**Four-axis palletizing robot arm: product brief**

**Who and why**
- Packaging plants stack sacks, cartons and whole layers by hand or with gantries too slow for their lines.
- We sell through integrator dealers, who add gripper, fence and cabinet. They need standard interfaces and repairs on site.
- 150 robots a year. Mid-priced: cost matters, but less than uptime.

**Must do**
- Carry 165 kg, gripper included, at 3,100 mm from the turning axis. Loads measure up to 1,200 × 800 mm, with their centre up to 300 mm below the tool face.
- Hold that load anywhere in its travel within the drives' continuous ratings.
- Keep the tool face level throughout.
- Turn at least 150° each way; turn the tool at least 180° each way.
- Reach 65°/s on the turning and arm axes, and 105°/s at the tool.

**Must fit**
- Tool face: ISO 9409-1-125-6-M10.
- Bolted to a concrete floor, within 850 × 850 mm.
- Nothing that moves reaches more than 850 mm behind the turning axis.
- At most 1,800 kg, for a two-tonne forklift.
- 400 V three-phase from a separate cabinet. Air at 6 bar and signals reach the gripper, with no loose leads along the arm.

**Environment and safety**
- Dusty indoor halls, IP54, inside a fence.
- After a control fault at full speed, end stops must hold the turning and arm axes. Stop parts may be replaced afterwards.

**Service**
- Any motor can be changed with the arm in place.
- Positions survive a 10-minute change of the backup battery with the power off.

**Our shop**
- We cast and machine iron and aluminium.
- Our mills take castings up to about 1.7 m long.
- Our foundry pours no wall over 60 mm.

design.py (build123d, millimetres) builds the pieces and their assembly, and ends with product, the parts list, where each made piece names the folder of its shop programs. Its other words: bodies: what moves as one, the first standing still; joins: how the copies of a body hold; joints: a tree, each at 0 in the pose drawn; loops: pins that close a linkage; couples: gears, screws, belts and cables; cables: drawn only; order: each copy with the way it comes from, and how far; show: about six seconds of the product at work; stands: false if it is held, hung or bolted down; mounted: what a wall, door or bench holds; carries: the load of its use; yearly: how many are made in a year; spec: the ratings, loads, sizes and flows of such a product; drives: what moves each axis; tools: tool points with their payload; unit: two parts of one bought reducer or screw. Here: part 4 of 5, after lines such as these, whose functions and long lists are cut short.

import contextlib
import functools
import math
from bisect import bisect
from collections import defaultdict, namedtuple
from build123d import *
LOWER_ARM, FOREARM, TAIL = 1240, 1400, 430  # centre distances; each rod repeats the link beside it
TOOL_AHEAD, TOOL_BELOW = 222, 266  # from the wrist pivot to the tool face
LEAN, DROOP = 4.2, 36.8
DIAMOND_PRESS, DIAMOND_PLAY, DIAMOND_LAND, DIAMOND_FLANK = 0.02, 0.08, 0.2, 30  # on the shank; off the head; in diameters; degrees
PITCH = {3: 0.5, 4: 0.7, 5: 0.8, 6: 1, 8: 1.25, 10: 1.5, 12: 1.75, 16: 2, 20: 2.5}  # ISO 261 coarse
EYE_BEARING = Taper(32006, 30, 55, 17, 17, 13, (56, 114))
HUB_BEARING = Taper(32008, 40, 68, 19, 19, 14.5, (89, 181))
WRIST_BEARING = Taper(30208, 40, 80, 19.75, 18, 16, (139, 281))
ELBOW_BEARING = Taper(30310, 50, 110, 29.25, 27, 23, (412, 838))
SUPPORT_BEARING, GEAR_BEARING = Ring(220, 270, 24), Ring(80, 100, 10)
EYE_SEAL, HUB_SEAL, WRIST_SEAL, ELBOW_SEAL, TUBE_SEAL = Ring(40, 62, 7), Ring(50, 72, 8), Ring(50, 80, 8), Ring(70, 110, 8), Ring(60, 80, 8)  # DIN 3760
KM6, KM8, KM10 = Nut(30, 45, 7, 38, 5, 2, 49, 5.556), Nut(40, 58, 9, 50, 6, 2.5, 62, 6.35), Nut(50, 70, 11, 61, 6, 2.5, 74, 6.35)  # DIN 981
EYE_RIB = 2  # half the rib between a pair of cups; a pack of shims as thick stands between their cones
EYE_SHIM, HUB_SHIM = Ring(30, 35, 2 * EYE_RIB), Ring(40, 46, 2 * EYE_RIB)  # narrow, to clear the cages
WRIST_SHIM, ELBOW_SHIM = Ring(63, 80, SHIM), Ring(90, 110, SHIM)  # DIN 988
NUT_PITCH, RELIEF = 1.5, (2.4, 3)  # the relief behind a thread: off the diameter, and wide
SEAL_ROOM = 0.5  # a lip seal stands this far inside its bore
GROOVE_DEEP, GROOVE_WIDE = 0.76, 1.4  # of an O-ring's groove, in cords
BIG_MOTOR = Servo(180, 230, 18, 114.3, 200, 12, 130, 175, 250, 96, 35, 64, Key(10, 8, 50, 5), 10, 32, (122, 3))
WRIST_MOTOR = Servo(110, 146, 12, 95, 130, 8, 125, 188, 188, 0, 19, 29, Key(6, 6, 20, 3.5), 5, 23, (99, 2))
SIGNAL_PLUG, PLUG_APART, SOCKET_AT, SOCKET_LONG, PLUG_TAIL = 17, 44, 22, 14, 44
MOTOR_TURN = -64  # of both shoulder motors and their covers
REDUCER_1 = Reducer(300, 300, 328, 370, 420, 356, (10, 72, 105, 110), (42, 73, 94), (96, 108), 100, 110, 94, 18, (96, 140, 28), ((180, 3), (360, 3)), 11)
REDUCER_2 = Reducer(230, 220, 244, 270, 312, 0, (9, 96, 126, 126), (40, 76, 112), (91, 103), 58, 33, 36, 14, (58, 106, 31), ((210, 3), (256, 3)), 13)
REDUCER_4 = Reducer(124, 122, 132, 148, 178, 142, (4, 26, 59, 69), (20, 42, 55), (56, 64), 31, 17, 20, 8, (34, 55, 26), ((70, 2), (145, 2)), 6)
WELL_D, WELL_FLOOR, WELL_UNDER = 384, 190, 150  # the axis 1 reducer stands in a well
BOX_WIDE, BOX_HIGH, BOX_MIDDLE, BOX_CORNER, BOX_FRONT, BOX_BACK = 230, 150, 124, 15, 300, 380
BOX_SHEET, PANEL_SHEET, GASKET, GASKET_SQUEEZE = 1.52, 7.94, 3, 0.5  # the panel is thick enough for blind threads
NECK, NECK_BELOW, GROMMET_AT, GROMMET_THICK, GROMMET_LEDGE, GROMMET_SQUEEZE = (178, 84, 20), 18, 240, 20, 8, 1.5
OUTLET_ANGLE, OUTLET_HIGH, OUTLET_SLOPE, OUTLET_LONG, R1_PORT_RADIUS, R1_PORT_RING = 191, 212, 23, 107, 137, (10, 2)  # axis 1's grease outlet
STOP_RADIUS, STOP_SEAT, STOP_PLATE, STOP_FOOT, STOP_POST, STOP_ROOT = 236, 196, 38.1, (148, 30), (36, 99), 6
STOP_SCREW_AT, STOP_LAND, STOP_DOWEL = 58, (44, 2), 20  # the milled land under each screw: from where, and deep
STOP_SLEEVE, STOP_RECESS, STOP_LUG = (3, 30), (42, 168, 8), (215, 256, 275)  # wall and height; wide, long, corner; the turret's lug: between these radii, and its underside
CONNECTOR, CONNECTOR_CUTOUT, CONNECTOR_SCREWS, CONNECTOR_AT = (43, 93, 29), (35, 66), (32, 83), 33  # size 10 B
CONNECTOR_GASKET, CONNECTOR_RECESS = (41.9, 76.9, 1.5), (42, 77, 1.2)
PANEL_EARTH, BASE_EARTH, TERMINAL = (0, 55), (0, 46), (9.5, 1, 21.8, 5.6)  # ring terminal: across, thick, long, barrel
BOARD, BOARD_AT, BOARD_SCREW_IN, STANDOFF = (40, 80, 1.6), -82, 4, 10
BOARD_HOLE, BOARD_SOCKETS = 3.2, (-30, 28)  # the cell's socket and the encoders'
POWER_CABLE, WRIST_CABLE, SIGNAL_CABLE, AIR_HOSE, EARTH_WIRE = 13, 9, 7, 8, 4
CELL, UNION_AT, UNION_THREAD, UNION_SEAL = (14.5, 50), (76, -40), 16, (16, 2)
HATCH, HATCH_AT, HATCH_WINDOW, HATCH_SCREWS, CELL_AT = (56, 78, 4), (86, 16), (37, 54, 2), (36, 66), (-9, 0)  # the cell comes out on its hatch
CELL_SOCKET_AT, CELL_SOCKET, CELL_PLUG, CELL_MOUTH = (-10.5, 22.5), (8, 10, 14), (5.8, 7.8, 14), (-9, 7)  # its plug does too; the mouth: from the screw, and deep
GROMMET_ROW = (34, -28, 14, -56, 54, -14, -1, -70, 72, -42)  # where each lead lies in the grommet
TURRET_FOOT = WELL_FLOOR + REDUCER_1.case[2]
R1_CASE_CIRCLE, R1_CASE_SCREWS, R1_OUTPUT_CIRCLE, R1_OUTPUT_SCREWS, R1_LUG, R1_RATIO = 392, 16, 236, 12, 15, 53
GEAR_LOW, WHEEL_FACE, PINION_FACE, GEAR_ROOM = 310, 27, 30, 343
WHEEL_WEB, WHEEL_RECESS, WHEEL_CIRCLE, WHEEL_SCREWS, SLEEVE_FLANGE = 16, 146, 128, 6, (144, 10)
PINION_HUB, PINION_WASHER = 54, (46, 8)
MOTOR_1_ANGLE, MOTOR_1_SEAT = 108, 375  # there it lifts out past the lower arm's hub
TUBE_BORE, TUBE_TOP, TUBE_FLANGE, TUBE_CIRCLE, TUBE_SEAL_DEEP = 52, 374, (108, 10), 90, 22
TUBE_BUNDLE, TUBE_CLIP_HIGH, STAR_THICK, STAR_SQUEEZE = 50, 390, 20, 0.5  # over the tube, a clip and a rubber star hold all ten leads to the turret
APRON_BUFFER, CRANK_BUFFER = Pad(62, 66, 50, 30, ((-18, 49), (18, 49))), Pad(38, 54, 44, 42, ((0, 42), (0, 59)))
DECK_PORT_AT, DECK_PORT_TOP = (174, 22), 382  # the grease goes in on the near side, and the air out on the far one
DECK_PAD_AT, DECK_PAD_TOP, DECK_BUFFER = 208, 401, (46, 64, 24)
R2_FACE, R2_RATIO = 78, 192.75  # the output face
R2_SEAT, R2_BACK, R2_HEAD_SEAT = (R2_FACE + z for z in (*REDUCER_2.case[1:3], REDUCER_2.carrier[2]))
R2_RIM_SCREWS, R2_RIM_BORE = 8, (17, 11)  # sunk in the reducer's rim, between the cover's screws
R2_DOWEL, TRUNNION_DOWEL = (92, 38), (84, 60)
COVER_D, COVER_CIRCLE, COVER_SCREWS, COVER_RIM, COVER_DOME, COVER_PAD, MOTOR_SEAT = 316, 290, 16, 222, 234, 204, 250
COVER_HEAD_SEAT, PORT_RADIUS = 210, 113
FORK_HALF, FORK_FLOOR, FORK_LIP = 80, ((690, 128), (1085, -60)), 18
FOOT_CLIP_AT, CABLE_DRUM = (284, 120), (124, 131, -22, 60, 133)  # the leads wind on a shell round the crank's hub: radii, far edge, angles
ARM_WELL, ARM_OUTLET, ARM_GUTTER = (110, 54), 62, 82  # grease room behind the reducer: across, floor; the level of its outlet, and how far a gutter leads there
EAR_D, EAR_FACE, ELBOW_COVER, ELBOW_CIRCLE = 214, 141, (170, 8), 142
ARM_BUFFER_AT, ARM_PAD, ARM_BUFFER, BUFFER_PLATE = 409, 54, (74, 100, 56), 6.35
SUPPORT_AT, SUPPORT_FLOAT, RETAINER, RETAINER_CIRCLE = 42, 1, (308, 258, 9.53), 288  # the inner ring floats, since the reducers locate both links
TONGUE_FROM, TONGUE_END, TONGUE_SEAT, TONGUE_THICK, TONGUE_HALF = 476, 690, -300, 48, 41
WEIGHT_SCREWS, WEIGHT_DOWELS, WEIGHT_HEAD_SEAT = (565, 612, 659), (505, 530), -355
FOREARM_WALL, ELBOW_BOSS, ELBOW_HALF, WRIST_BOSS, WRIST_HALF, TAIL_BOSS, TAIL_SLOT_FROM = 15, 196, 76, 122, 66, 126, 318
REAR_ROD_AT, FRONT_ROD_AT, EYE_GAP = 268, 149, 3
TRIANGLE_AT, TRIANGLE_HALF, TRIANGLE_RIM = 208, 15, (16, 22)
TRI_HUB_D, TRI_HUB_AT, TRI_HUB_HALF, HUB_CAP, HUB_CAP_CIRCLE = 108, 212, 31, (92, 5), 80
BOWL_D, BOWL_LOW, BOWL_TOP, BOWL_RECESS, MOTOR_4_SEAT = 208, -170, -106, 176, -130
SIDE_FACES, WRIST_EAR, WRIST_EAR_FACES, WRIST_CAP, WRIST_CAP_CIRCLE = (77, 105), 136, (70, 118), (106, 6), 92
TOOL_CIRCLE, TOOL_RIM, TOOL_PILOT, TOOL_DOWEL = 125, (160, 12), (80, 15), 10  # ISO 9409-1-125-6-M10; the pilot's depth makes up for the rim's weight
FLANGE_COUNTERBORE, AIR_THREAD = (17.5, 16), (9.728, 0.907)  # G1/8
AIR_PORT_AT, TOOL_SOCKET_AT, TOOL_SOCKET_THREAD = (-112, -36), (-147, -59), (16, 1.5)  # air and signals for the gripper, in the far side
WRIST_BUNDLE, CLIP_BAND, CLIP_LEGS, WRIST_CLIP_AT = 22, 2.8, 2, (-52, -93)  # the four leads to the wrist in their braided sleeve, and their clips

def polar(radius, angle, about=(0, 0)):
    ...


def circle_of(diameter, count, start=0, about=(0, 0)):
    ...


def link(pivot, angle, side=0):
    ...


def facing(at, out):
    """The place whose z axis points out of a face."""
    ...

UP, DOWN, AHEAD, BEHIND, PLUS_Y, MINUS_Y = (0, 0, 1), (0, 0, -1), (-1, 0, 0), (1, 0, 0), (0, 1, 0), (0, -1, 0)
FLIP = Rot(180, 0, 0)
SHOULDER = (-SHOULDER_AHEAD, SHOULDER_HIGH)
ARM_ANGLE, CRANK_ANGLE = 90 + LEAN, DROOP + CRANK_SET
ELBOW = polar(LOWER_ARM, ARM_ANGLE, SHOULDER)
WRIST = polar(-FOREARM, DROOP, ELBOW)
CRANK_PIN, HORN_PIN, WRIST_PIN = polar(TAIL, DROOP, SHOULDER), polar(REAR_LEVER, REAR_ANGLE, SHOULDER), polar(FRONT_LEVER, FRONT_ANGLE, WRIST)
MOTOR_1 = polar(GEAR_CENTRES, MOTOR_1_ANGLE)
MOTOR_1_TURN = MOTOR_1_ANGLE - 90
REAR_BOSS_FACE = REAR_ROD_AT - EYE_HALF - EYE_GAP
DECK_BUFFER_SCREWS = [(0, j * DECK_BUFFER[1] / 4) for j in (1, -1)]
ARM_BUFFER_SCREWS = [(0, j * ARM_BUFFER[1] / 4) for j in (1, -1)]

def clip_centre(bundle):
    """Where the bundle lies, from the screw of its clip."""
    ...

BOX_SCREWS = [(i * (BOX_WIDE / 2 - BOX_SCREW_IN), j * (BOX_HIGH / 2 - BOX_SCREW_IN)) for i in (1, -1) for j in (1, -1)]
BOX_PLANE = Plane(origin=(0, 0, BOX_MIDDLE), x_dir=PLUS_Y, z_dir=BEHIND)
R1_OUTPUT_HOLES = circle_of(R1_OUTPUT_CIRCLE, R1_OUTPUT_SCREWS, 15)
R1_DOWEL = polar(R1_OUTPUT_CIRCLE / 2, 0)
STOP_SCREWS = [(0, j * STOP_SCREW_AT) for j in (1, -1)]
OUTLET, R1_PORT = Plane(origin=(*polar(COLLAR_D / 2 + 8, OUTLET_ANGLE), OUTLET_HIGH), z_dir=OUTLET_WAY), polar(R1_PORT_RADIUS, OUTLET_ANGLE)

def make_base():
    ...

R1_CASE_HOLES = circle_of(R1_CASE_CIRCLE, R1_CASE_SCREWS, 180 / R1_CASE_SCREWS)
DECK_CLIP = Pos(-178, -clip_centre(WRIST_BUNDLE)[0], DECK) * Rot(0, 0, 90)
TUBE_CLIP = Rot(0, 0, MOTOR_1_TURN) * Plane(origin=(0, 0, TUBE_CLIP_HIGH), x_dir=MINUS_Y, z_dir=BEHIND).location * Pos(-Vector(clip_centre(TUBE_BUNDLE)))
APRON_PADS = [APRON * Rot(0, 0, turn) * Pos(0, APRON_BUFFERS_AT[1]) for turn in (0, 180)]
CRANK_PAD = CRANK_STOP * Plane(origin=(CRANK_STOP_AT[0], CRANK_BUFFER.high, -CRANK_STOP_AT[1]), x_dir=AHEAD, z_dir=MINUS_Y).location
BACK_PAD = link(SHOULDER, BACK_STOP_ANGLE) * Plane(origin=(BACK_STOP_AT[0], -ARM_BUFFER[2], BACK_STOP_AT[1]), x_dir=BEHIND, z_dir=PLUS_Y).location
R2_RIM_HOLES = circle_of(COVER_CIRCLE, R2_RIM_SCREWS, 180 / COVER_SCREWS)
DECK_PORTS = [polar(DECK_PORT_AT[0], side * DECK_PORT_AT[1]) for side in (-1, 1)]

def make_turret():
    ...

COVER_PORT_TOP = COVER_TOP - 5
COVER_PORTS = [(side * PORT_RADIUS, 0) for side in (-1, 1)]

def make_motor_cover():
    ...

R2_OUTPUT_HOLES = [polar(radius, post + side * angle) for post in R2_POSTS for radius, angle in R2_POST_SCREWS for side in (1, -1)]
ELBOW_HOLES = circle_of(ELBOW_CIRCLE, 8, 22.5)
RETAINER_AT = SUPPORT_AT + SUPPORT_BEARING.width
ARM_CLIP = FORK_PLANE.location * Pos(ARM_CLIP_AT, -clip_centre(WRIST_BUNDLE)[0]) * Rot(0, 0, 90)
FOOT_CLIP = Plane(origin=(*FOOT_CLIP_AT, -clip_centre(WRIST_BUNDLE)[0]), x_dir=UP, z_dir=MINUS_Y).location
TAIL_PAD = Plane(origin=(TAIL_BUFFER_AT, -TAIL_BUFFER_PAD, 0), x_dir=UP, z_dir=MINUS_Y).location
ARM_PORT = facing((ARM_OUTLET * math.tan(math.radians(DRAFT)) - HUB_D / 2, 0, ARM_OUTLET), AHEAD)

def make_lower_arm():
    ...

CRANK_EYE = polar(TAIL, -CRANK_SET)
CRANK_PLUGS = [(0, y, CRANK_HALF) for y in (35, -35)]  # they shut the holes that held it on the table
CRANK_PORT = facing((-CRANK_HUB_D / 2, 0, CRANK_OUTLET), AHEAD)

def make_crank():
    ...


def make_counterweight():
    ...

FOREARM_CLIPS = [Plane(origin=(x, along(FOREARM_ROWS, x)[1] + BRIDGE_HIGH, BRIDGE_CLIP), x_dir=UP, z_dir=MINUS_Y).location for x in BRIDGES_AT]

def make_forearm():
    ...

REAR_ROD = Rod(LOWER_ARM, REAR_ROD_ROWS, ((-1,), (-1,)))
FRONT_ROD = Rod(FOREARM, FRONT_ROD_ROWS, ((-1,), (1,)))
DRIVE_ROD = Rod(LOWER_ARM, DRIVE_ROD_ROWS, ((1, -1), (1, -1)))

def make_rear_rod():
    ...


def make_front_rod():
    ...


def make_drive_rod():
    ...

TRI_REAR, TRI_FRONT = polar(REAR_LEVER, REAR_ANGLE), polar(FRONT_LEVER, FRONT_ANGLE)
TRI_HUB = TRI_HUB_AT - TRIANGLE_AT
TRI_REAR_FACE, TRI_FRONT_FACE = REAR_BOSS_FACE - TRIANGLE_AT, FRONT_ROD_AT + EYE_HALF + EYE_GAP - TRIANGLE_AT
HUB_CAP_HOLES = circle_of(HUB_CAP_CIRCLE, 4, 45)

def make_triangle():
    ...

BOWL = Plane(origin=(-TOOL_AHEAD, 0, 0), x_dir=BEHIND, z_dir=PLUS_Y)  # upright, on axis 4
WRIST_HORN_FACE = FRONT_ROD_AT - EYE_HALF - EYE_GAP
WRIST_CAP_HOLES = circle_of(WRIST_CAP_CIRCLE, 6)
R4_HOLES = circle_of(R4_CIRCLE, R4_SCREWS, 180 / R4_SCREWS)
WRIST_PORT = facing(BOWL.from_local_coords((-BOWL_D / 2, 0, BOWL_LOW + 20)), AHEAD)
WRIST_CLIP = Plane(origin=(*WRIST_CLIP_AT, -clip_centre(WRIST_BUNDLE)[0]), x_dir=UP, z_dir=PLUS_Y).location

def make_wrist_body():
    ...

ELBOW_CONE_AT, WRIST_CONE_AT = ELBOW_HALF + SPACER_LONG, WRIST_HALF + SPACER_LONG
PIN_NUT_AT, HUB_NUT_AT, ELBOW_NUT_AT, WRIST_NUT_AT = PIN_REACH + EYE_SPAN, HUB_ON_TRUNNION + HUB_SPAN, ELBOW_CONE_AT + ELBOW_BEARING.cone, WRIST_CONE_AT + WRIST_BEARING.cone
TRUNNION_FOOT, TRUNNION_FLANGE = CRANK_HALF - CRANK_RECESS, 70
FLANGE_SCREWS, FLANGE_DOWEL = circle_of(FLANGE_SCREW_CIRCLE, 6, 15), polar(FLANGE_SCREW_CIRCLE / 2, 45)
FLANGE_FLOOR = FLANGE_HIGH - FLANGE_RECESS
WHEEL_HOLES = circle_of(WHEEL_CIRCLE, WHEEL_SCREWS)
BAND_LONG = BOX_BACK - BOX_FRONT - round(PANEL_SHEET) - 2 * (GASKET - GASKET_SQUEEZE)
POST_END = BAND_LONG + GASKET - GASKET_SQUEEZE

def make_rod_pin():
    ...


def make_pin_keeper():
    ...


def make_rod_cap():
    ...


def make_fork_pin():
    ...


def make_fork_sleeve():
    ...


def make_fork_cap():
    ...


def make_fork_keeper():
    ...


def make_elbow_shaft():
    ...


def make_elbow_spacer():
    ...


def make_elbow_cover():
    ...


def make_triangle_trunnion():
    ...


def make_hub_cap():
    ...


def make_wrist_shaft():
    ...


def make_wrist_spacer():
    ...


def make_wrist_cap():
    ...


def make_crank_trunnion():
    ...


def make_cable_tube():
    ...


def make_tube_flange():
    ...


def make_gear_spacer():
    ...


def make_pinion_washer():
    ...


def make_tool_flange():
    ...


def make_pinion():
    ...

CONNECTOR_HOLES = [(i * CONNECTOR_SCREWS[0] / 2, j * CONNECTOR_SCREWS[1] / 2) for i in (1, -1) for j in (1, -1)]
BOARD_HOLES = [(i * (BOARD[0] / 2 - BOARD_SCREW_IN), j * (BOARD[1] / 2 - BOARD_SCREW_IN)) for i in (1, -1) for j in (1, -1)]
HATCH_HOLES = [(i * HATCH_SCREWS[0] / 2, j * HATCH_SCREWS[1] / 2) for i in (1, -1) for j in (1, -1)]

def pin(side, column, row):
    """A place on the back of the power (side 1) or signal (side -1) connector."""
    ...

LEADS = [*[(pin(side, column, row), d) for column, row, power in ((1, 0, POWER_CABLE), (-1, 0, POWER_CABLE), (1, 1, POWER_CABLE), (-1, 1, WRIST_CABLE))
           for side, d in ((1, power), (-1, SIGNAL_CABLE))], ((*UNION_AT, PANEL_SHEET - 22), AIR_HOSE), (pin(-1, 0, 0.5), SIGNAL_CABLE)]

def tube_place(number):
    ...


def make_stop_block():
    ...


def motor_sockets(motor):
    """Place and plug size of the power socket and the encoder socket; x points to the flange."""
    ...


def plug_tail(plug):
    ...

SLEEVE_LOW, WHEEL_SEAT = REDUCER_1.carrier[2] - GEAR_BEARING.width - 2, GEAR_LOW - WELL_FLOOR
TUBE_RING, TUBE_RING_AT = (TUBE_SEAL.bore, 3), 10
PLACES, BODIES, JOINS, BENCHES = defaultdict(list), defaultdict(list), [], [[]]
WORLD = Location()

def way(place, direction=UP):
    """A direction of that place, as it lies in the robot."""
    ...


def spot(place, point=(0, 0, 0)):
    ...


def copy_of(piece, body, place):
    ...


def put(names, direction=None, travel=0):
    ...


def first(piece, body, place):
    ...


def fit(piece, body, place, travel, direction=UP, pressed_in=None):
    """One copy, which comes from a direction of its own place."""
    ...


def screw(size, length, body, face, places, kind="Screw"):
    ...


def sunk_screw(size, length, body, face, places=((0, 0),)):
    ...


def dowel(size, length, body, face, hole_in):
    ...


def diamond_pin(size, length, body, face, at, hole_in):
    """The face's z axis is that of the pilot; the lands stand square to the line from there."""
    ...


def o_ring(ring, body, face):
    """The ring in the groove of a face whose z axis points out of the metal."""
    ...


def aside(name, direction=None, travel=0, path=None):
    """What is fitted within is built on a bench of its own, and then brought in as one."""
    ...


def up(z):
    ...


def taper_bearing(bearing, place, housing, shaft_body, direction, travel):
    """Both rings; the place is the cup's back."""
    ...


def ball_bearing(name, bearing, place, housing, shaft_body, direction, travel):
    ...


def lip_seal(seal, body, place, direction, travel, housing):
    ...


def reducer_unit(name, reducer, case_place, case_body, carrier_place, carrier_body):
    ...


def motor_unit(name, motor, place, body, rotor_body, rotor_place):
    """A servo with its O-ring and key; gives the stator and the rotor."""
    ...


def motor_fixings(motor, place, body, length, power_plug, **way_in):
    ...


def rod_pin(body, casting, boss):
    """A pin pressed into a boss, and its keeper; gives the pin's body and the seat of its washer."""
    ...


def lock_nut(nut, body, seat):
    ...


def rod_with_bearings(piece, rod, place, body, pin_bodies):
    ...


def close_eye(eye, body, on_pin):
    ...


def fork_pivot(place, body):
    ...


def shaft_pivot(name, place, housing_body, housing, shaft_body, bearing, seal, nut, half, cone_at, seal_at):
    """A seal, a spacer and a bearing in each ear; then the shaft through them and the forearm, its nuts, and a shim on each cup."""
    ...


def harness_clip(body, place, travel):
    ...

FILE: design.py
def buffer(name, body, pad, places, size, length):
    with aside(f"{name} {len(PLACES[name]) + 1}", way(pad), 20):
        JOINS.append([first(f"{name} plate", body, pad), fit(name, body, pad * up(BUFFER_PLATE), 10), "glue"])
    screw(size, length, body, pad * up(BUFFER_PLATE), places)


ARM, CRANK, FORE = link(SHOULDER, ARM_ANGLE), link(SHOULDER, CRANK_ANGLE), link(ELBOW, DROOP)
TRIANGLE, HAND = link(ELBOW, 0, TRIANGLE_AT), link(WRIST, 0)
REAR, FRONT, DRIVE = link(HORN_PIN, ARM_ANGLE, REAR_ROD_AT), link(WRIST_PIN, DROOP, FRONT_ROD_AT), link(CRANK_PIN, ARM_ANGLE)
OUTPUT_1, OUTPUT_4 = up(WELL_FLOOR), HAND * BOWL.location * up(BOWL_LOW - REDUCER_4.case[2])
SLEEVE = OUTPUT_1 * Rot(0, 0, MOTOR_1_ANGLE)
MOTORS = [Pos(*MOTOR_1, MOTOR_1_SEAT) * Rot(0, 0, MOTOR_1_TURN), link(SHOULDER, MOTOR_TURN, MOTOR_SEAT), link(SHOULDER, MOTOR_TURN, -MOTOR_SEAT) * FLIP,
          HAND * BOWL.location * up(MOTOR_4_SEAT)]
TOOL = HAND * BOWL.location * up(-TOOL_BELOW)
PANEL = BOX_PLANE.location * up(BOX_FRONT + BAND_LONG + 2 * (GASKET - GASKET_SQUEEZE))
BOARD_PLACE = PANEL * Pos(BOARD_AT, 0, -STANDOFF) * FLIP
HATCH_PLACE = PANEL * Pos(*HATCH_AT, PANEL_SHEET + GASKET - GASKET_SQUEEZE)
CELL_CLIP, SOCKET_PLACE = (HATCH_PLACE * Pos(*at) * FLIP * Rot(0, 0, 180) for at in (CELL_AT, CELL_SOCKET_AT))
PLUG_PLACE = SOCKET_PLACE * Pos(0, CELL_MOUTH[0], CELL_SOCKET[2] - CELL_MOUTH[1])
AIR_PORT, TOOL_SOCKET = HAND * Pos(*AIR_PORT_AT, -SIDE_FACES[0]), HAND * Pos(*TOOL_SOCKET_AT, -SIDE_FACES[1]) * FLIP
PANEL_STUD, BASE_STUD = PANEL * Pos(*PANEL_EARTH) * FLIP, BOX_PLANE.location * Pos(*BASE_EARTH, BOX_FRONT)
TERMINALS = [PANEL_STUD, PANEL_STUD * up(TERMINAL[1]) * Rot(0, 0, 180), BASE_STUD * Rot(0, 0, 180)]
MOTOR_PARTS = []

# Socket screws are class 12.9 and sunk ones 10.9, set with thread locker. At a friction of 0.15 the screws of each shoulder reducer grip
# 23,900 N m at its output and 25,800 at its rim, against a peak of 12,250 and a brake of 13,900. The passive pivots are packed with grease for life, but for the front rod's two, which have nipples.
# The joint faces of reducers, trunnion and caps take a sealant, which shuts the screw holes off from the grease; it is not drawn

# Base, axis 1 and turret are joined on a stand, which leaves the underside free.
with aside("pedestal"):
    first("Base", "base", WORLD)
    diamond_pin(12, 30, "base", OUTPUT_1, R1_DOWEL, "Base-1")
    fit("Screw plug", "base", OUTLET.location, 12)
    STOP = Pos(STOP_RADIUS, 0, STOP_SEAT)
    dowel(STOP_DOWEL, 2 * STOP_DOWEL, "base", STOP, "Base-1")
    fit("Stop block", "base", STOP * Plane.YZ.offset(-STOP_PLATE / 2).location, 70, PLUS_Y)
    screw(16, 55, "base", STOP * up(STOP_FOOT[1]), STOP_SCREWS)
    JOINS.append([fit("Stop sleeve", "base", STOP * up(STOP_POST[1] - STOP_SLEEVE[1] - 2), 40), "Stop block-1", "glue"])
    with aside("turret", [0, 0, 1], 150):
        first("Turret", "turret", WORLD)
        lip_seal(TUBE_SEAL, "turret", up(GEAR_ROOM + TUBE_SEAL_DEEP) * FLIP, UP, 90, "Turret-1")
        with aside("turret reducer", [0, 0, -1], 90):
            reducer_unit("Turret reducer", REDUCER_1, OUTPUT_1, "turret", OUTPUT_1, "base")
            fit(f"O-ring {TUBE_RING[0]}x{TUBE_RING[1]}", "base", OUTPUT_1 * up(TUBE_RING_AT), 20, DOWN, "Turret reducer carrier-1")
            o_ring(REDUCER_1.rings[0], "base", OUTPUT_1 * FLIP)
            o_ring(R1_PORT_RING, "base", OUTPUT_1 * Pos(*R1_PORT) * FLIP)
            o_ring(REDUCER_1.rings[1], "turret", up(TURRET_FOOT))
            ball_bearing("Gear bearing", GEAR_BEARING, OUTPUT_1 * up(SLEEVE_LOW), "base", "centre gear", UP, 40)
            fit("Turret reducer input sleeve", "centre gear", SLEEVE, 40)
            fit("Centre gear", "centre gear", SLEEVE * up(WHEEL_SEAT), 50)
            screw(8, 25, "centre gear", SLEEVE * up(WHEEL_SEAT + WHEEL_WEB), WHEEL_HOLES)
            fit("Gear spacer", "centre gear", SLEEVE * up(WHEEL_SEAT + WHEEL_WEB), 35)
            ball_bearing("Gear bearing", GEAR_BEARING, up(GEAR_ROOM), "turret", "centre gear", UP, 20)
        screw(16, 40, "turret", up(TURRET_FOOT - R1_LUG) * FLIP, R1_CASE_HOLES, "Rim screw")
    screw(16, 65, "base", up(WELL_UNDER) * FLIP, R1_OUTPUT_HOLES)
    with aside("tube", [0, 0, -1], TUBE_TOP):
        first("Cable tube", "base", up(WELL_UNDER))
        fit("Tube flange", "base", up(WELL_UNDER), 15, DOWN, "Cable tube-1")
        JOINS.append([fit("Tube liner", "base", up(WELL_UNDER), TUBE_TOP, DOWN), "Cable tube-1", "glue"])
    screw(6, 20, "base", up(WELL_UNDER - TUBE_FLANGE[1]) * FLIP, circle_of(TUBE_CIRCLE, 4, 45))

with aside("tube clip", [0, 0, 1], 40):
    JOINS.append([first("Tube clip", "turret", TUBE_CLIP), fit("Cable star", "turret", up(TUBE_CLIP_HIGH - STAR_THICK / 2), 25), "clamp"])
screw(6, 12, "turret", TUBE_CLIP * up(CLIP_LEGS), [(0, 0)])
for piece, port in zip(("Grease nipple", "Screw plug"), DECK_PORTS):
    fit(piece, "turret", Pos(*port, DECK_PORT_TOP), 12)
harness_clip("turret", DECK_CLIP, 10)
buffer("Deck buffer", "turret", Pos(DECK_PAD_AT, 0, DECK_PAD_TOP), DECK_BUFFER_SCREWS, 8, 20)
for pad in APRON_PADS:
    buffer("Apron buffer", "turret", pad, APRON_BUFFER.screws, 8, 20)
buffer("Arm buffer", "turret", BACK_PAD, ARM_BUFFER_SCREWS, 10, 20)
ON_HORN = rod_pin("turret", "Turret-1", link(HORN_PIN, 0, REAR_BOSS_FACE))

# Lower arm and crank go between the cheeks as one, from behind and under the anvil.
with aside("arm", way(link(SHOULDER, 25), BEHIND), 700):
    first("Lower arm", "lower arm", ARM)
    fit("Screw plug", "lower arm", ARM * up(ARM_WELL[1]), 100)
    fit("Screw plug", "lower arm", ARM * ARM_PORT, 12)
    harness_clip("lower arm", ARM * FOOT_CLIP, 200)
    diamond_pin(10, 30, "lower arm", ARM * up(R2_FACE), polar(*R2_DOWEL), "Lower arm-1")
    ball_bearing("Support bearing", SUPPORT_BEARING, ARM * FLIP * up(SUPPORT_AT), "lower arm", "crank", UP, 120)
    fit("Bearing retainer", "lower arm", ARM * FLIP * up(RETAINER_AT), 100)
    sunk_screw(8, 20, "lower arm", ARM * FLIP * up(RETAINER_AT + RETAINER[2]), circle_of(RETAINER_CIRCLE, 8, 22.5))
    with aside("crank", way(CRANK, (*polar(1, -60), 0)), 330):
        first("Crank", "crank", CRANK)
        for port in (*[Pos(*at) for at in CRANK_PLUGS], CRANK_PORT):
            fit("Screw plug", "crank", CRANK * port, 12)
    with aside("trunnion", way(CRANK, DOWN), 140):
        first("Crank trunnion", "crank", CRANK * FLIP)
        diamond_pin(10, 30, "crank", CRANK * FLIP * up(R2_FACE), polar(*R2_DOWEL), "Crank trunnion-1")
        diamond_pin(10, 30, "crank", CRANK * up(-TRUNNION_FOOT), polar(TRUNNION_DOWEL[0], -TRUNNION_DOWEL[1]), "Crank trunnion-1")
    harness_clip("lower arm", ARM * ARM_CLIP, 150)
    buffer("Arm buffer", "lower arm", ARM * Plane.XZ.location * Pos(ARM_BUFFER_AT, 0, ARM_PAD), ARM_BUFFER_SCREWS, 10, 20)
    buffer("Deck buffer", "lower arm", ARM * TAIL_PAD, DECK_BUFFER_SCREWS, 8, 20)
buffer("Crank buffer", "turret", CRANK_PAD, CRANK_BUFFER.screws, 8, 20)

# Motor 1 goes in, and comes out, with the arm in place.
PINION_PLACE = Pos(*MOTOR_1, GEAR_LOW) * Rot(0, 0, MOTOR_1_ANGLE)
with aside("motor 1", path=[[0, 0, 44], [23, 0, 0], [0, 0, 46], [77, 0, 0], [0, 0, 56], [500, 0, 0]]):
    MOTOR_PARTS.append(motor_unit("Main motor", BIG_MOTOR, MOTORS[0], "turret", "rotor 1", PINION_PLACE * up(MOTOR_1_SEAT - GEAR_LOW)))
    fit("Pinion", "rotor 1", PINION_PLACE, 70, DOWN)
    fit("Pinion washer", "rotor 1", PINION_PLACE * FLIP, 10)
    sunk_screw(10, 30, "rotor 1", PINION_PLACE * FLIP * up(PINION_WASHER[1]))
motor_fixings(BIG_MOTOR, MOTORS[0], "turret", 35, "Power plug", path=[[0, 0, BIG_MOTOR.body + 20], spot(WORLD, (*polar(500, MOTOR_1_TURN), 0))])

for axis, body, output, length in ((2, "lower arm", ARM, 140), (3, "crank", CRANK * FLIP, 200)):
    fixed, rotor = MOTORS[axis - 1] * up(-MOTOR_SEAT), f"rotor {axis}"
    with aside(f"reducer {axis}", way(fixed), 150):
        reducer_unit("Shoulder reducer", REDUCER_2, fixed * up(R2_FACE), "turret", output * up(R2_FACE), body)
        o_ring(REDUCER_2.rings[0], body, output * up(R2_FACE) * FLIP)
        o_ring(REDUCER_2.rings[1], "turret", fixed * up(R2_BACK))
    screw(16, length, body, output * up(R2_HEAD_SEAT), R2_OUTPUT_HOLES)
    screw(10, 40, "turret", fixed * up(R2_BACK - R2_RIM_BORE[1]), R2_RIM_HOLES)
    fit("Motor cover", "turret", fixed * up(R2_BACK), 40)
    screw(12, 60, "turret", fixed * up(COVER_HEAD_SEAT), circle_of(COVER_CIRCLE, COVER_SCREWS))
    for piece, port in zip(("Screw plug", "Grease nipple"), COVER_PORTS):
        fit(piece, "turret", fixed * Pos(*port, R2_BACK + COVER_PORT_TOP), 12)
    with aside(f"motor {axis}", way(fixed), 110):
        MOTOR_PARTS.append(motor_unit("Main motor", BIG_MOTOR, MOTORS[axis - 1], "turret", rotor, MOTORS[axis - 1]))
        fit("Shoulder reducer input gear", rotor, fixed * up(R2_FACE), 70, DOWN)
        screw(10, 35, rotor, fixed * up(R2_FACE + REDUCER_2.gears[0]) * FLIP, [(0, 0)])
    motor_fixings(BIG_MOTOR, MOTORS[axis - 1], "turret", 35, "Power plug")

# Forearm and drive rod.
with aside("forearm", way(ARM, BEHIND), 600):
    first("Forearm", "forearm", FORE)
    for clip in FOREARM_CLIPS:
        harness_clip("forearm", FORE * clip, 60)
ELBOW_PLACE = ARM * Pos(LOWER_ARM, 0)
shaft_pivot("Elbow", ELBOW_PLACE, "lower arm", "Lower arm-1", "forearm", ELBOW_BEARING, ELBOW_SEAL, KM10, ELBOW_HALF, ELBOW_CONE_AT, FORK_HALF + 2)
for piece, side in (("Elbow cover", FLIP), ("Triangle trunnion", WORLD)):
    fit(piece, "lower arm", ELBOW_PLACE * side * up(EAR_FACE), 30)
    sunk_screw(8, 30, "lower arm", ELBOW_PLACE * side * up(EAR_FACE + ELBOW_COVER[1]), ELBOW_HOLES)
with aside("drive rod", way(CRANK, BEHIND), 200):
    rod_with_bearings("Drive rod", DRIVE_ROD, DRIVE, "drive rod", ("crank", "forearm"))
fork_pivot(CRANK * Pos(*CRANK_EYE), "crank")
fork_pivot(FORE * Pos(TAIL, 0), "forearm")

# The wrist is built on a bench.
with aside("wrist", way(FORE, AHEAD), 150):
    first("Wrist body", "wrist", HAND)
    ON_WRIST = rod_pin("wrist", "Wrist body-1", HAND * Pos(*TRI_FRONT, WRIST_HORN_FACE))
    fit("Screw plug", "wrist", HAND * WRIST_PORT, 12)  # a nipple takes its place for a change of grease, which leaves through the tool flange
    harness_clip("wrist", HAND * WRIST_CLIP, 20)
    fit("Tool socket", "wrist", TOOL_SOCKET, 20)
    fit("Air fitting", "wrist", AIR_PORT, 10)
    fit("Air fitting", "wrist", AIR_PORT * up(SIDE_FACES[0] - SIDE_FACES[1]) * FLIP, 10)
    with aside("wrist reducer", [0, 0, -1], 30):
        reducer_unit("Wrist reducer", REDUCER_4, OUTPUT_4, "wrist", OUTPUT_4, "flange")
        o_ring(REDUCER_4.rings[0], "flange", OUTPUT_4 * FLIP)
        o_ring(REDUCER_4.rings[1], "wrist", OUTPUT_4 * up(REDUCER_4.case[2]))
    screw(6, 50, "wrist", OUTPUT_4 * up(REDUCER_4.case[1]) * FLIP, R4_HOLES)
    with aside("tool flange", [0, 0, -1], 30):
        first("Tool flange", "flange", TOOL)
        diamond_pin(8, 20, "flange", TOOL * up(FLANGE_FLOOR), FLANGE_DOWEL, "Tool flange-1")
        fit("Screw plug", "flange", TOOL * up(TOOL_PILOT[1]) * FLIP, 25)
    screw(10, 35, "flange", TOOL * up(FLANGE_COUNTERBORE[1]) * FLIP, [(x, -y) for x, y in FLANGE_SCREWS])
    with aside("motor 4", [0, 0, 1], 400):
        MOTOR_PARTS.append(motor_unit("Wrist motor", WRIST_MOTOR, MOTORS[3], "wrist", "rotor 4", MOTORS[3]))
        fit("Wrist reducer input gear", "rotor 4", OUTPUT_4, 35, DOWN)
        screw(5, 25, "rotor 4", OUTPUT_4 * up(REDUCER_4.gears[0]) * FLIP, [(0, 0)])
    motor_fixings(WRIST_MOTOR, MOTORS[3], "wrist", 25, "Wrist power plug")
shaft_pivot("Wrist", HAND, "wrist", "Wrist body-1", "forearm", WRIST_BEARING, WRIST_SEAL, KM8, WRIST_HALF, WRIST_CONE_AT, WRIST_EAR_FACES[0] + 2)
for side in (WORLD, FLIP):
    fit("Wrist cap", "wrist", HAND * side * up(WRIST_EAR_FACES[1]), 25)
    sunk_screw(5, 16, "wrist", HAND * side * up(WRIST_EAR_FACES[1] + WRIST_CAP[1]), WRIST_CAP_HOLES)

# The levelling links slide on from the near side.
with aside("front rod", [0, -1, 0], 80):
    rod_with_bearings("Front rod", FRONT_ROD, FRONT, "front rod", ("wrist", "triangle"))
close_eye(FRONT, "front rod", ON_WRIST)
HUB = TRIANGLE * up(TRI_HUB)
with aside("triangle", [0, -1, 0], 90):
    first("Triangle", "triangle", TRIANGLE)
    ON_REAR_ARM = rod_pin("triangle", "Triangle-1", TRIANGLE * Pos(*TRI_REAR, TRI_REAR_FACE))
    ON_FRONT_ARM = rod_pin("triangle", "Triangle-1", TRIANGLE * Pos(*TRI_FRONT, TRI_FRONT_FACE) * FLIP)
    fit("Hub shim", "lower arm", HUB * up(-EYE_RIB), 45)
    for side in (WORLD, FLIP):
        taper_bearing(HUB_BEARING, HUB * side * up(EYE_RIB), "triangle", "lower arm", UP, 45)
    lip_seal(HUB_SEAL, "triangle", HUB * up(SEAL_ROOM - TRI_HUB_HALF), DOWN, 15, "Triangle-1")
lock_nut(KM8, "lower arm", ELBOW_PLACE * up(EAR_FACE + HUB_NUT_AT))
fit("Hub cap", "triangle", HUB * up(TRI_HUB_HALF), 10)
sunk_screw(4, 12, "triangle", HUB * up(TRI_HUB_HALF + HUB_CAP[1]), HUB_CAP_HOLES)
close_eye(FRONT * Pos(FOREARM, 0) * FLIP, "front rod", ON_FRONT_ARM)
with aside("rear rod", [0, -1, 0], 80):
    rod_with_bearings("Rear rod", REAR_ROD, REAR, "rear rod", ("turret", "triangle"))
close_eye(REAR, "rear rod", ON_HORN)
close_eye(REAR * Pos(LOWER_ARM, 0), "rear rod", ON_REAR_ARM)

# Counterweight and connector box.
TONGUE = CRANK * Plane.XZ.location
dowel(12, 30, "crank", TONGUE * Pos(WEIGHT_DOWELS[1], 0, -TONGUE_SEAT), "Crank-1")
fit("Counterweight", "crank", CRANK, 260, MINUS_Y)
screw(20, 100, "crank", TONGUE * up(-WEIGHT_HEAD_SEAT), [(x, 0) for x in WEIGHT_SCREWS])
fit("Cable grommet", "base", BOX_PLANE.location * Pos(0, -NECK_BELOW, GROMMET_AT), BOX_FRONT - GROMMET_AT + 5, pressed_in="Base-1")
fit("Ring terminal", "base", TERMINALS[2], 10)
screw(4, 10, "base", BASE_STUD * up(TERMINAL[1]), [(0, 0)])
fit("Box gasket", "base", BOX_PLANE.location * up(BOX_FRONT - GASKET_SQUEEZE / 2), 20)
BAND = BOX_PLANE.location * up(BOX_FRONT + GASKET - GASKET_SQUEEZE)
with aside("box", [1, 0, 0], 20):  # the posts are TIG-tacked at both ends, which also earths the band
    first("Box band", "base", BAND)
    JOINS += [[fit("Box post", "base", BAND * Pos(*at), POST_END + 5), "Box band-1", "weld"] for at in BOX_SCREWS]
fit("Box gasket", "base", PANEL * up(GASKET_SQUEEZE / 2 - GASKET), 20)
with aside("panel", [1, 0, 0], 50):  # for a change of harness, it comes out with the leads and the grommet
    first("Box panel", "base", PANEL)
    for piece, side in (("Power connector", 1), ("Signal connector", -1)):
        fit("Connector gasket", "base", PANEL * Pos(side * CONNECTOR_AT, 0, PANEL_SHEET - (CONNECTOR_GASKET[2] - CONNECTOR_RECESS[2]) / 2), 10)
        fit(piece, "base", PANEL * Pos(side * CONNECTOR_AT, 0, PANEL_SHEET), 30)
        screw(4, 8, "base", PANEL * Pos(side * CONNECTOR_AT, 0, PANEL_SHEET + 4), CONNECTOR_HOLES)
    fit(f"O-ring {UNION_SEAL[0]}x{UNION_SEAL[1]}", "base", PANEL * Pos(*UNION_AT, PANEL_SHEET + GROOVE_DEEP * UNION_SEAL[1] / 2), 10)
    fit("Air union", "base", PANEL * Pos(*UNION_AT, PANEL_SHEET), 30)
    fit("Union nut", "base", PANEL * Pos(*UNION_AT) * FLIP, 25)
    put([copy_of("Board spacer", "base", BOARD_PLACE * Pos(x, y, -STANDOFF)) for x, y in BOARD_HOLES], [-1, 0, 0], 15)
    fit("Battery board", "base", BOARD_PLACE, 15)
    screw(3, 16, "base", BOARD_PLACE * up(BOARD[2]), BOARD_HOLES)
    for place in TERMINALS[:2]:
        fit("Ring terminal", "base", place, 10)
    screw(4, 6, "base", PANEL_STUD * up(2 * TERMINAL[1]), [(0, 0)])
    fit("Hatch gasket", "base", HATCH_PLACE * up(GASKET_SQUEEZE / 2 - GASKET), 20)
    # Hatch, cell and plug come out a hand's width on the socket's lead. The cell is changed there with the power off, while the board's capacitor feeds the encoders.
    with aside("hatch", [1, 0, 0], 40):
        first("Battery hatch", "base", HATCH_PLACE)
        CELL_PLACE = CELL_CLIP * facing(clip_centre(CELL[0]), PLUS_Y)
        with aside("battery", [-1, 0, 0], 20):
            JOINS.append([first("Cell clip", "base", CELL_CLIP), fit("Backup cell", "base", CELL_PLACE, CELL[1]), "clamp"])
        screw(3, 6, "base", CELL_CLIP * up(CLIP_LEGS), [(0, 0)])
        fit("Cell socket", "base", SOCKET_PLACE, 20)
        screw(3, 6, "base", SOCKET_PLACE * up(CLIP_LEGS), [(0, 0)])
        fit("Cell plug", "base", PLUG_PLACE, 15)
    screw(4, 14, "base", HATCH_PLACE * up(PANEL_SHEET), HATCH_HOLES)
screw(6, 100, "base", PANEL * up(PANEL_SHEET), BOX_SCREWS)


# ================================================================ harness
BEND = 3.4  # in diameters; the leads are torsion cables in polyurethane jackets


def cable(d, corners, finish="black rubber", bent_with=0):
    """A cable from corner to corner, each a (body, point), with its bends rounded for itself or as for the cable that it goes with."""
    points = [Vector(point) for _, point in corners]
    ways = [(b - a).normalized() for a, b in zip(points, points[1:])]
    marks = [(corners[0][0], points[0], ways[0])]
    for (body, _), point, before, after in zip(corners[1:], points[1:], ways, ways[1:]):
        run = BEND * (bent_with or d) * math.tan(math.radians(before.get_angle(after)) / 2)
        marks += [(body, point - before * run, before), (body, point + after * run, after)] if run > 6 else [(body, point, (before + after).normalized())]
    marks.append((corners[-1][0], points[-1], ways[-1]))
    return {"d": d, "finish": finish, "through": [[body, [round(c, 2) for c in point], [round(c, 4) for c in along_it]] for body, point, along_it in marks]}


def on(body, place, *points):
    return [(body, spot(place, point)) for point in points]


def lead(number, top, onward, finish="black rubber"):
    """From the panel, through the grommet, in a loop round one side of the base, up the tube, through the turret's star and onward."""
    (start, d), (x, y), across = LEADS[number], tube_place(number), GROMMET_ROW[number]
    side, level = math.copysign(1, start[0]), BOX_MIDDLE - NECK_BELOW
    wide, low = side * 120 + across / 2, 70 + 2 * side * y
    box = on("base", PANEL, start, (*start[:2], start[2] - 14))
    loop = on("base", WORLD, (GROMMET_AT + GROMMET_THICK + 14, across, level), (GROMMET_AT - 50, across, level), (110, wide, level), (x, wide, low), (x, y, low), (x, y, WELL_FLOOR))
    return cable(d, [*box, *loop, ("turret", (x, y, top)), *onward], finish, WRIST_CABLE if number >= 6 else 0)


def motor_end(axis, socket, straight):
    """The last straight into a motor's plug."""
    place, plug = motor_sockets(WRIST_MOTOR if axis == 4 else BIG_MOTOR)[socket]
    x, y, z = plug_tail(plug)
    return on("wrist" if axis == 4 else "turret", MOTORS[axis - 1] * place, (x + straight, y, z), (x, y, z))


def through_clip(body, place, *runs):
    x, _, z = clip_centre(WRIST_BUNDLE)
    return on(body, place, *[(x, run, z) for run in runs])


# The wrist's leads: from the deck over the arm's shell round the crank's hub, up the lower arm, past the elbow and down the forearm.
# A clip grips them on both sides of shoulder, elbow and wrist, and the loop between each pair is that joint's slack. From the first clip to the last they lie in a
# braided nylon sleeve. The shoulder's loop is 870 long, and 800 are paid out with the arm on its back buffer; the rest folds up between the turret's guide ribs.
# The wrist's loop is 720 long. It leaves the forearm by its last window, hangs on the far side, and winds round the forearm's nose as the forearm goes down.
WRIST_WAY = [
    *through_clip("turret", DECK_CLIP, -26, 42), *on("turret", WORLD, (-232, 0, 443), (-156, 0, 443), (-156, 0, 507), (-290, 0, 552)),
    *on("lower arm", ARM, *[(*polar(CABLE_DRUM[1] + 13, angle), 0) for angle in (140, 121, 102, 83)]), *through_clip("lower arm", ARM * FOOT_CLIP, 30, -30),
    *on("lower arm", ARM, (680, 80, 0), (785, 22, 0), (935, 30, 0)), *through_clip("lower arm", ARM * ARM_CLIP, 24, -24), *on("lower arm", ARM, (1120, -14, 0)),
    *on("forearm", FORE, (-150, -25, 0), (-140, 190, 0), (-240, 190, 0), (-330, 50, 0)), *through_clip("forearm", FORE * FOREARM_CLIPS[0], -50, 50),
    *through_clip("forearm", FORE * FOREARM_CLIPS[1], -30, 20), *on("forearm", FORE, (-1030, 10, 1), (-1071, -1, 1), (-1105, -19, -4), (-1136, -42, -19), (-1185, -86, -69)),
    *on("forearm", FORE, (-1223, -115, -101), (-1252, -131, -113), (-1280, -143, -114), (-1307, -151, -108), (-1334, -153, -96), (-1360, -148, -77), (-1388, -132, -50)),
    *on("wrist", HAND, (0, -82, -6)), *through_clip("wrist", HAND * WRIST_CLIP, 16, -22),
]


def to_wrist(side, lift):
    """One lead of the four, so far beside and above their middle."""
    points = [Vector(point) for _, point in WRIST_WAY]
    ways = [(b - a).normalized() for a, b in zip(points, points[1:])]
    across = [(before + after).cross(Vector(MINUS_Y)) / (1 + before.dot(after)) for before, after in zip([ways[0], *ways], [*ways, ways[-1]])]
    shifted = [(body, tuple(point + Vector(0, side, 0) + normal * lift)) for (body, _), point, normal in zip(WRIST_WAY, points, across)]
    return [("turret", (-72, side - 34, 432 + lift)), ("turret", (-108, side - 8, 410 + lift)), *shifted]


def terminal_end(number, straight):
    return on("base", TERMINALS[number], (TERMINAL[2] + straight, 0, TERMINAL[3] / 2), (TERMINAL[2], 0, TERMINAL[3] / 2))


HARNESS = [
    lead(0, 446, [*on("turret", WORLD, (110, 32, 446)), *motor_end(1, 0, 62)]),
    lead(1, 466, [*on("turret", WORLD, (110, 26, 466), (135, 90, 433), (115, 170, 433)), *motor_end(1, 1, 50)]),
    lead(2, 470, [*on("turret", WORLD, (-50, -130, 545), (-85, -250, 585)), *motor_end(2, 0, 62)]),
    lead(3, 500, [*on("turret", WORLD, (-48, -130, 570), (-95, -244, 610)), *motor_end(2, 1, 70)]),
    lead(4, 456, [*on("turret", WORLD, (-96, -24, 456), (-142, 66, 486), (-231, 130, 440), (-231, 285, 440)), *motor_end(3, 0, 68)]),
    lead(5, 478, [*on("turret", WORLD, (-92, -14, 478), (-140, 66, 504), (-236, 130, 464), (-236, 262, 464)), *motor_end(3, 1, 90)]),
    lead(6, 432, [*to_wrist(3.5, -3.5), *motor_end(4, 0, 62)]),
    lead(7, 432, [*to_wrist(-4.4, -3.9), *motor_end(4, 1, 62)]),
    lead(8, 440, [*to_wrist(-3.8, 3.8), *on("wrist", AIR_PORT, (0, 0, 77), (0, 0, 24))], "black plastic"),
    lead(9, 440, [*to_wrist(3.9, 4.4), *on("wrist", TOOL_SOCKET, (0, 0, -66), (0, 0, -15))]),
    cable(WRIST_BUNDLE, [*through_clip("turret", DECK_CLIP, -8), *WRIST_WAY[1:-1], *through_clip("wrist", HAND * WRIST_CLIP, -8)], "black plastic", WRIST_CABLE),
    cable(3, [*on("base", CELL_CLIP, *[(clip_centre(CELL[0])[0], 2 - CELL[1] / 2, z) for z in (CELL[0] + CLIP_BAND, 34)]), *on("base", PLUG_PLACE, (0, 0, 27), (0, 0, CELL_PLUG[2]))]),
    cable(3, [*on("base", SOCKET_PLACE, *[(0, CELL_MOUTH[0] - CELL_SOCKET[1] / 2 - run, CELL_SOCKET[2] - 3) for run in (0, 14)]),
              *on("base", PANEL, (75.5, 6, -42), (100, -34, -42), (104, -26, -66), (98, 30, -62), (0, 18, -62)), *on("base", BOARD_PLACE, (0, BOARD_SOCKETS[0], 50), (0, BOARD_SOCKETS[0], BOARD[2]))]),
    cable(4, [*on("base", BOARD_PLACE, (0, BOARD_SOCKETS[1], BOARD[2]), (0, BOARD_SOCKETS[1], 38)), *on("base", PANEL, (-62, 24, -50), (*pin(-1, -1, 3)[:2], -40), pin(-1, -1, 3))]),
    cable(EARTH_WIRE, [*on("base", PANEL, pin(1, -1, 3), (*pin(1, -1, 3)[:2], -38), (52, PANEL_EARTH[1], -38)), *terminal_end(0, 30)], "green plastic"),
    cable(EARTH_WIRE, [*reversed(terminal_end(1, 60)), *terminal_end(2, 60)], "green plastic"),
]


# ================================================================ the pieces
RED, BLACK, BLACKENED, BRIGHT = "#e02810 paint", "#2e2e30 paint", "blackened steel", "ground steel"
DUCTILE, LIGHT_ALLOY, TEMPERED, PLAIN, CASE_HARDENING = "ductile iron", "aluminium A356", "alloy steel 42CrMo4", "steel C45", "case-hardening steel 16MnCr5"
MADE = (
    ("cast iron", BLACK, ("Base",)),
    ("cast iron", RED, ("Counterweight",)),
    (DUCTILE, RED, ("Turret", "Motor cover", "Lower arm", "Crank", "Drive rod", "Rear rod", "Triangle")),
    (LIGHT_ALLOY, RED, ("Forearm", "Front rod", "Wrist body")),  # temper T6; what hangs on the elbow is light, since axis 2 has no balancer
    (TEMPERED, BRIGHT, ("Rod pin", "Fork pin", "Elbow shaft", "Wrist shaft")),
    (TEMPERED, BLACKENED, ("Triangle trunnion", "Tool flange")),
    (PLAIN, BRIGHT, ("Fork sleeve", "Elbow spacer", "Wrist spacer", "Crank trunnion", "Cable tube")),
    (PLAIN, BLACKENED, ("Pin keeper", "Rod cap", "Fork cap", "Fork keeper", "Hub cap", "Wrist cap", "Elbow cover", "Tube flange", "Gear spacer", "Pinion washer")),
    ("structural steel S355", BLACKENED, ("Stop block",)),
    (CASE_HARDENING, BRIGHT, ("Pinion", "Centre gear")),
    ("mild steel S235", BLACKENED, ("Bearing retainer", "Arm buffer plate", "Deck buffer plate", "Apron buffer plate", "Crank buffer plate")),
    ("mild steel S235", BLACK, ("Box panel", "Battery hatch", "Box post")),
    ("steel DC01", BLACK, ("Box band",)),
    ("rubber NBR", "black rubber", ("Stop sleeve", "Box gasket", "Hatch gasket", "Cable grommet", "Cable star")),
    ("TPU", "black rubber", ("Arm buffer", "Deck buffer", "Apron buffer", "Crank buffer")),
    ("FR4", "green plastic", ("Battery board",)),
)


def thread(male, d, pitch, start, end):
    return {"male": male, "d": d, "pitch": pitch, "from": [round(c, 3) for c in start], "to": [round(c, 3) for c in end]}


def axial(male, d, pitch, start, end, at=(0, 0)):
    return thread(male, d, pitch, (*at, start), (*at, end))


def bought(name, grams, material="steel", finish=BRIGHT, threads=()):
    return {"bought": name, "material": material, "finish": finish, "grams": grams, **({"threads": list(threads)} if threads else {})}

def motor_pieces(name, sold_as, motor, grams, colour):
    sockets = [thread(True, plug - 4, 1, spot(place), spot(place, (0, 0, SOCKET_LONG))) for place, plug in motor_sockets(motor)]
    end = [axial(False, motor.end_screw, PITCH[motor.end_screw], -motor.reach, 2.5 * motor.end_screw - motor.reach)]
    parts = (("front shield", "aluminium", BLACK, ()), ("stator", "steel", colour, ()), ("rear shield", "aluminium", "#3a3b3e paint", sockets), ("rotor", "steel", BRIGHT, end),
             ("bearing", "steel", BRIGHT, ()), ("brake", "steel", BLACKENED, ()), ("encoder", "aluminium", "black plastic", ()), ("seal", "rubber", "black rubber", ()))
    return {f"{name} {part}": bought(sold_as, mass, material, finish, threads) for (part, material, finish, threads), mass in zip(parts, grams)}


def reducer_pieces(name, sold_as, grams, finish, threads=(), input_part="input gear", input_threads=()):
    parts = (("case", finish, ()), ("carrier", BRIGHT, threads), ("disc", BRIGHT, ()), ("crankshaft", BRIGHT, ()), ("main bearing", BRIGHT, ()), (input_part, BRIGHT, input_threads))
    steel = {f"{name} {part}": bought(sold_as, mass, "steel", look, tapping) for (part, look, tapping), mass in zip(parts, grams)}
    return steel | {f"{name} seal": bought(sold_as, grams[-1], "rubber", "black rubber")}


def standard_pieces():
    """Screws, dowels and O-rings, whose names give their sizes."""
    kinds = {"Screw": "ISO4762", "Rim screw": "ISO4762", "Sunk screw": "ISO10642", "Dowel": "ISO2338", "O-ring": "ORING"}
    named = [(name, *name.rsplit(" ", 1)) for name in PLACES if " " in name]
    return {name: {"bought": f"{kinds[kind]} {size}", **({"finish": RED if kind == "Rim screw" else BLACKENED} if "crew" in kind else {})}
            for name, kind, size in named if kind in kinds and size[-1].isdigit()}


def bearing_pieces():
    pieces = {}
    for bearing in (EYE_BEARING, HUB_BEARING, WRIST_BEARING, ELBOW_BEARING):
        for part, grams in zip(("Cup", "Cone"), bearing.grams):
            pieces[f"{part} {bearing.code}"] = bought(f"taper roller bearing {bearing.code}, {bearing.bore} x {bearing.od} x {bearing.width}", grams, "bearing steel 100Cr6")
    for name, bearing, code, masses in (("Support bearing", SUPPORT_BEARING, "61844-2RS", (1140, 1025, 330)), ("Gear bearing", GEAR_BEARING, 61816, (70, 63, 19))):
        for part, grams in zip(("outer ring", "inner ring", "balls"), masses):
            pieces[f"{name} {part}"] = bought(f"slim ball bearing {code}, {bearing.bore} x {bearing.od} x {bearing.width}", grams, "bearing steel 100Cr6")
    for seal, grams in ((EYE_SEAL, 27), (HUB_SEAL, 36), (WRIST_SEAL, 50), (ELBOW_SEAL, 85), (TUBE_SEAL, 39)):
        pieces[f"Seal {seal.bore}x{seal.od}"] = bought(f"rotary shaft seal {seal.bore} x {seal.od} x {seal.width}, type A, nbr", grams, "rubber", "black rubber")
    for name, shim, kind, grams in (("Eye", EYE_SHIM, "narrow", 8), ("Hub", HUB_SHIM, "narrow", 12), ("Wrist", WRIST_SHIM, "DIN 988", 15), ("Elbow", ELBOW_SHIM, "DIN 988", 24)):
        pieces[f"{name} shim"] = bought(f"pack of shim rings {shim.bore} x {shim.od} x {shim.width}, steel, {kind}", grams)
    for nut, grams, washer_grams in ((KM6, 43, 8), (KM8, 85, 12), (KM10, 148, 16)):
        size = nut.bore // 5
        pieces[f"Lock nut KM{size}"] = bought(f"slotted shaft nut DIN 981 KM{size}, M{nut.bore}x1.5", grams, threads=[axial(False, nut.bore, NUT_PITCH, 0, nut.width)])
        pieces[f"Tab washer MB{size}"] = bought(f"tab washer DIN 5406 MB{size}", washer_grams)
    return pieces


def key_piece(key, grams):
    return bought(f"parallel key {key.wide} x {key.high} x {key.long}, DIN 6885, round ends", grams, PLAIN)


def plug_piece(sold_as, plug, grams):
    return bought(sold_as, grams, "zinc", BLACK, [axial(False, plug - 4, 1, 2, SOCKET_LONG)])


PIECES = {
    **{name: {"folder": name.lower().replace(" ", "_"), "material": material, "finish": finish} for material, finish, names in MADE for name in names},
    **standard_pieces(),
    **bearing_pieces(),
    **motor_pieces("Main motor", "AC servo motor 5.5 kW, 400 V, 35 N m, 88 peak, to 3000 rpm, flange 180, with oil seal, 24 V brake of 72 N m and absolute encoder", BIG_MOTOR,
                   (1500, 13500, 3400, 7800, 370, 2400, 350, 10), "#b4b6b9 paint"),
    **motor_pieces("Wrist motor", "AC servo motor 1.8 kW, 400 V, 6 N m, 18 peak, to 3000 rpm, flange 110, with oil seal, 24 V brake of 8 N m and absolute encoder", WRIST_MOTOR,
                   (350, 4400, 1100, 2600, 80, 800, 120, 6), "#55575a paint"),
    **reducer_pieces("Turret reducer", "hollow cycloidal reducer, 3100 N m, 7800 peak, ratio 53", (23200, 33500, 5300, 1200, 700, 2600, 190), RED,
                     [axial(False, 16, PITCH[16], 0, 28, place) for place in R1_OUTPUT_HOLES], "input sleeve",
                     [axial(False, 8, PITCH[8], WHEEL_SEAT, WHEEL_SEAT - SLEEVE_FLANGE[1], place) for place in WHEEL_HOLES]),
    **reducer_pieces("Shoulder reducer", "cycloidal reducer, 4900 N m, 12250 peak, tilting moment 11000, ratio 192.75", (14000, 20000, 3400, 850, 350, 800, 130), BRIGHT),
    **reducer_pieces("Wrist reducer", "cycloidal reducer, 580 N m, 1450 peak, ratio 121", (3500, 3300, 620, 160, 60, 100, 15), RED,
                     [axial(False, 10, PITCH[10], 0, 17, place) for place in FLANGE_SCREWS]),
    **{f"Diamond pin {size}x{length}": bought(f"diamond locating pin, hardened and ground, shank {size} p6, head {size - DIAMOND_PLAY}, {length} long", grams)
       for size, length, grams in ((12, 30, 21), (10, 30, 15), (8, 20, 6))},
    "Main motor key": key_piece(BIG_MOTOR.key, 30),
    "Wrist motor key": key_piece(WRIST_MOTOR.key, 5),
    "Power plug": plug_piece("angled servo power plug, keyed, 4 + 2 poles, 600 V, 46 A", BIG_MOTOR.plug, 190),
    "Wrist power plug": plug_piece("angled servo power plug, keyed, 4 + 2 poles, 600 V, 20 A", WRIST_MOTOR.plug, 90),
    "Encoder plug": plug_piece("angled encoder plug, keyed, 10 poles, 30 V, 3 A", SIGNAL_PLUG, 45),
    "Power connector": bought("heavy-duty connector size 10 B, bulkhead, three modules: 9 poles 690 V 40 A, 12 poles 10 A, PE", 290, "aluminium", "#8c8e90 paint"),
    "Signal connector": bought("heavy-duty connector size 10 B, bulkhead, 42 poles 250 V 10 A, PE", 240, "aluminium", "#8c8e90 paint"),
    "Connector gasket": bought("flange gasket for a size 10 B bulkhead housing, nbr", 1, "rubber", "black rubber"),
    "Tool socket": bought("screw-in M12 receptacle with potted leads, M16x1.5, 8 poles, 30 V, 2 A", 21, "brass", "nickel", [axial(True, *TOOL_SOCKET_THREAD, -15, 0)]),
    "Ring terminal": bought("crimp ring terminal M4, bare, 4-6 mm2", 1.5, "copper", "tin"),
    "Backup cell": bought("lithium thionyl chloride cell ER14505, 3.6 V, 2.4 Ah, with leads and plug", 19, "steel", "#5a3d8a plastic"),
    **{f"Cell {part}": bought("keyed plug and socket with latch and fixing ear, 2 poles, 50 V, 3 A", grams, "PA6", "white plastic") for part, grams in (("socket", 1.2), ("plug", 0.8))},
    "Cell clip": bought("cushioned P-clip 14.5 mm for an M3 screw", 12, "zinc steel", "zinc steel"),
    "Harness clip": bought("cushioned P-clip 22 mm for an M6 screw", 16, "zinc steel", "zinc steel"),
    "Tube clip": bought("cushioned P-clip 50 mm for an M6 screw", 34, "zinc steel", "zinc steel"),
    "Tube liner": bought("nylon tube 52 x 1.5, 240 long", 65, "PA6", "black plastic"),
    "Board spacer": bought("aluminium round spacer M3 x 10, plain, outside 6", 0.55, "aluminium", "plain aluminium"),
    "Grease nipple": bought("straight grease nipple M10x1 to DIN 71412", 6, "zinc steel", "zinc steel", [axial(True, 10, 1, -5.5, 0)]),
    "Rod nipple": bought("straight grease nipple M6 to DIN 71412", 3, "brass", "brass", [axial(True, 6, 1, -5.5, 0)]),
    "Screw plug": bought("screw plug DIN906 M10x1, steel, hexagon socket 5", 4, "steel", BLACKENED, [axial(True, 10, 1, 0, -8)]),
    "Air fitting": bought("straight push-in fitting G1/8 for 8 mm air hose, 10 bar", 17, "brass", "nickel", [axial(True, *AIR_THREAD, 0, -6)]),
    "Air union": bought("push-in bulkhead union M16x1, 8 mm tube, 10 bar, with a groove for its O-ring", 42, "brass", "nickel", [axial(True, UNION_THREAD, 1, 0, -14)]),
    "Union nut": bought("hex lock nut M16x1, 19 across flats, 2.5 high", 2, "brass", "nickel", [axial(False, UNION_THREAD, 1, 0, 2.5)]),
}


def hinge(name, parent, child, place, limits=None, **more):
    return {"name": name, "type": "hinge", "on": parent, "moves": child, "at": spot(place), "axis": way(place), **({"range": [round(end, 1) for end in limits]} if limits else {}),
            **more}


def loop(one, other, place):
    return {"between": [one, other], "at": spot(place), "axis": way(place)}


def placed(piece, shape):
    return [place * shape for place in PLACES[piece]]


if __name__ == "__main__":
    assembly = Compound(children=[
        *placed("Base", make_base()),  # Base
        *placed("Counterweight", make_counterweight()),  # Counterweight
        *placed("Turret", make_turret()),  # Turret
        *placed("Motor cover", make_motor_cover()),  # Motor cover
        *placed("Lower arm", make_lower_arm()),  # Lower arm
        *placed("Crank", make_crank()),  # Crank
        *placed("Forearm", make_forearm()),  # Forearm
        *placed("Drive rod", make_drive_rod()),  # Drive rod
        *placed("Rear rod", make_rear_rod()),  # Rear rod
        *placed("Front rod", make_front_rod()),  # Front rod
        *placed("Triangle", make_triangle()),  # Triangle
        *placed("Wrist body", make_wrist_body()),  # Wrist body
        *placed("Rod pin", make_rod_pin()),  # Rod pin
        *placed("Fork pin", make_fork_pin()),  # Fork pin
        *placed("Elbow shaft", make_elbow_shaft()),  # Elbow shaft
        *placed("Wrist shaft", make_wrist_shaft()),  # Wrist shaft
        *placed("Triangle trunnion", make_triangle_trunnion()),  # Triangle trunnion
        *placed("Tool flange", make_tool_flange()),  # Tool flange
        *placed("Fork sleeve", make_fork_sleeve()),  # Fork sleeve
        *placed("Elbow spacer", make_elbow_spacer()),  # Elbow spacer
        *placed("Wrist spacer", make_wrist_spacer()),  # Wrist spacer
        *placed("Crank trunnion", make_crank_trunnion()),  # Crank trunnion
        *placed("Cable tube", make_cable_tube()),  # Cable tube
        *placed("Pin keeper", make_pin_keeper()),  # Pin keeper
        *placed("Rod cap", make_rod_cap()),  # Rod cap
        *placed("Fork cap", make_fork_cap()),  # Fork cap
        *placed("Fork keeper", make_fork_keeper()),  # Fork keeper
        *placed("Hub cap", make_hub_cap()),  # Hub cap
        *placed("Wrist cap", make_wrist_cap()),  # Wrist cap
        *placed("Elbow cover", make_elbow_cover()),  # Elbow cover
        *placed("Tube flange", make_tube_flange()),  # Tube flange
        *placed("Gear spacer", make_gear_spacer()),  # Gear spacer
        *placed("Pinion washer", make_pinion_washer()),  # Pinion washer
        *placed("Stop block", make_stop_block()),  # Stop block
        *placed("Pinion", make_pinion()),  # Pinion
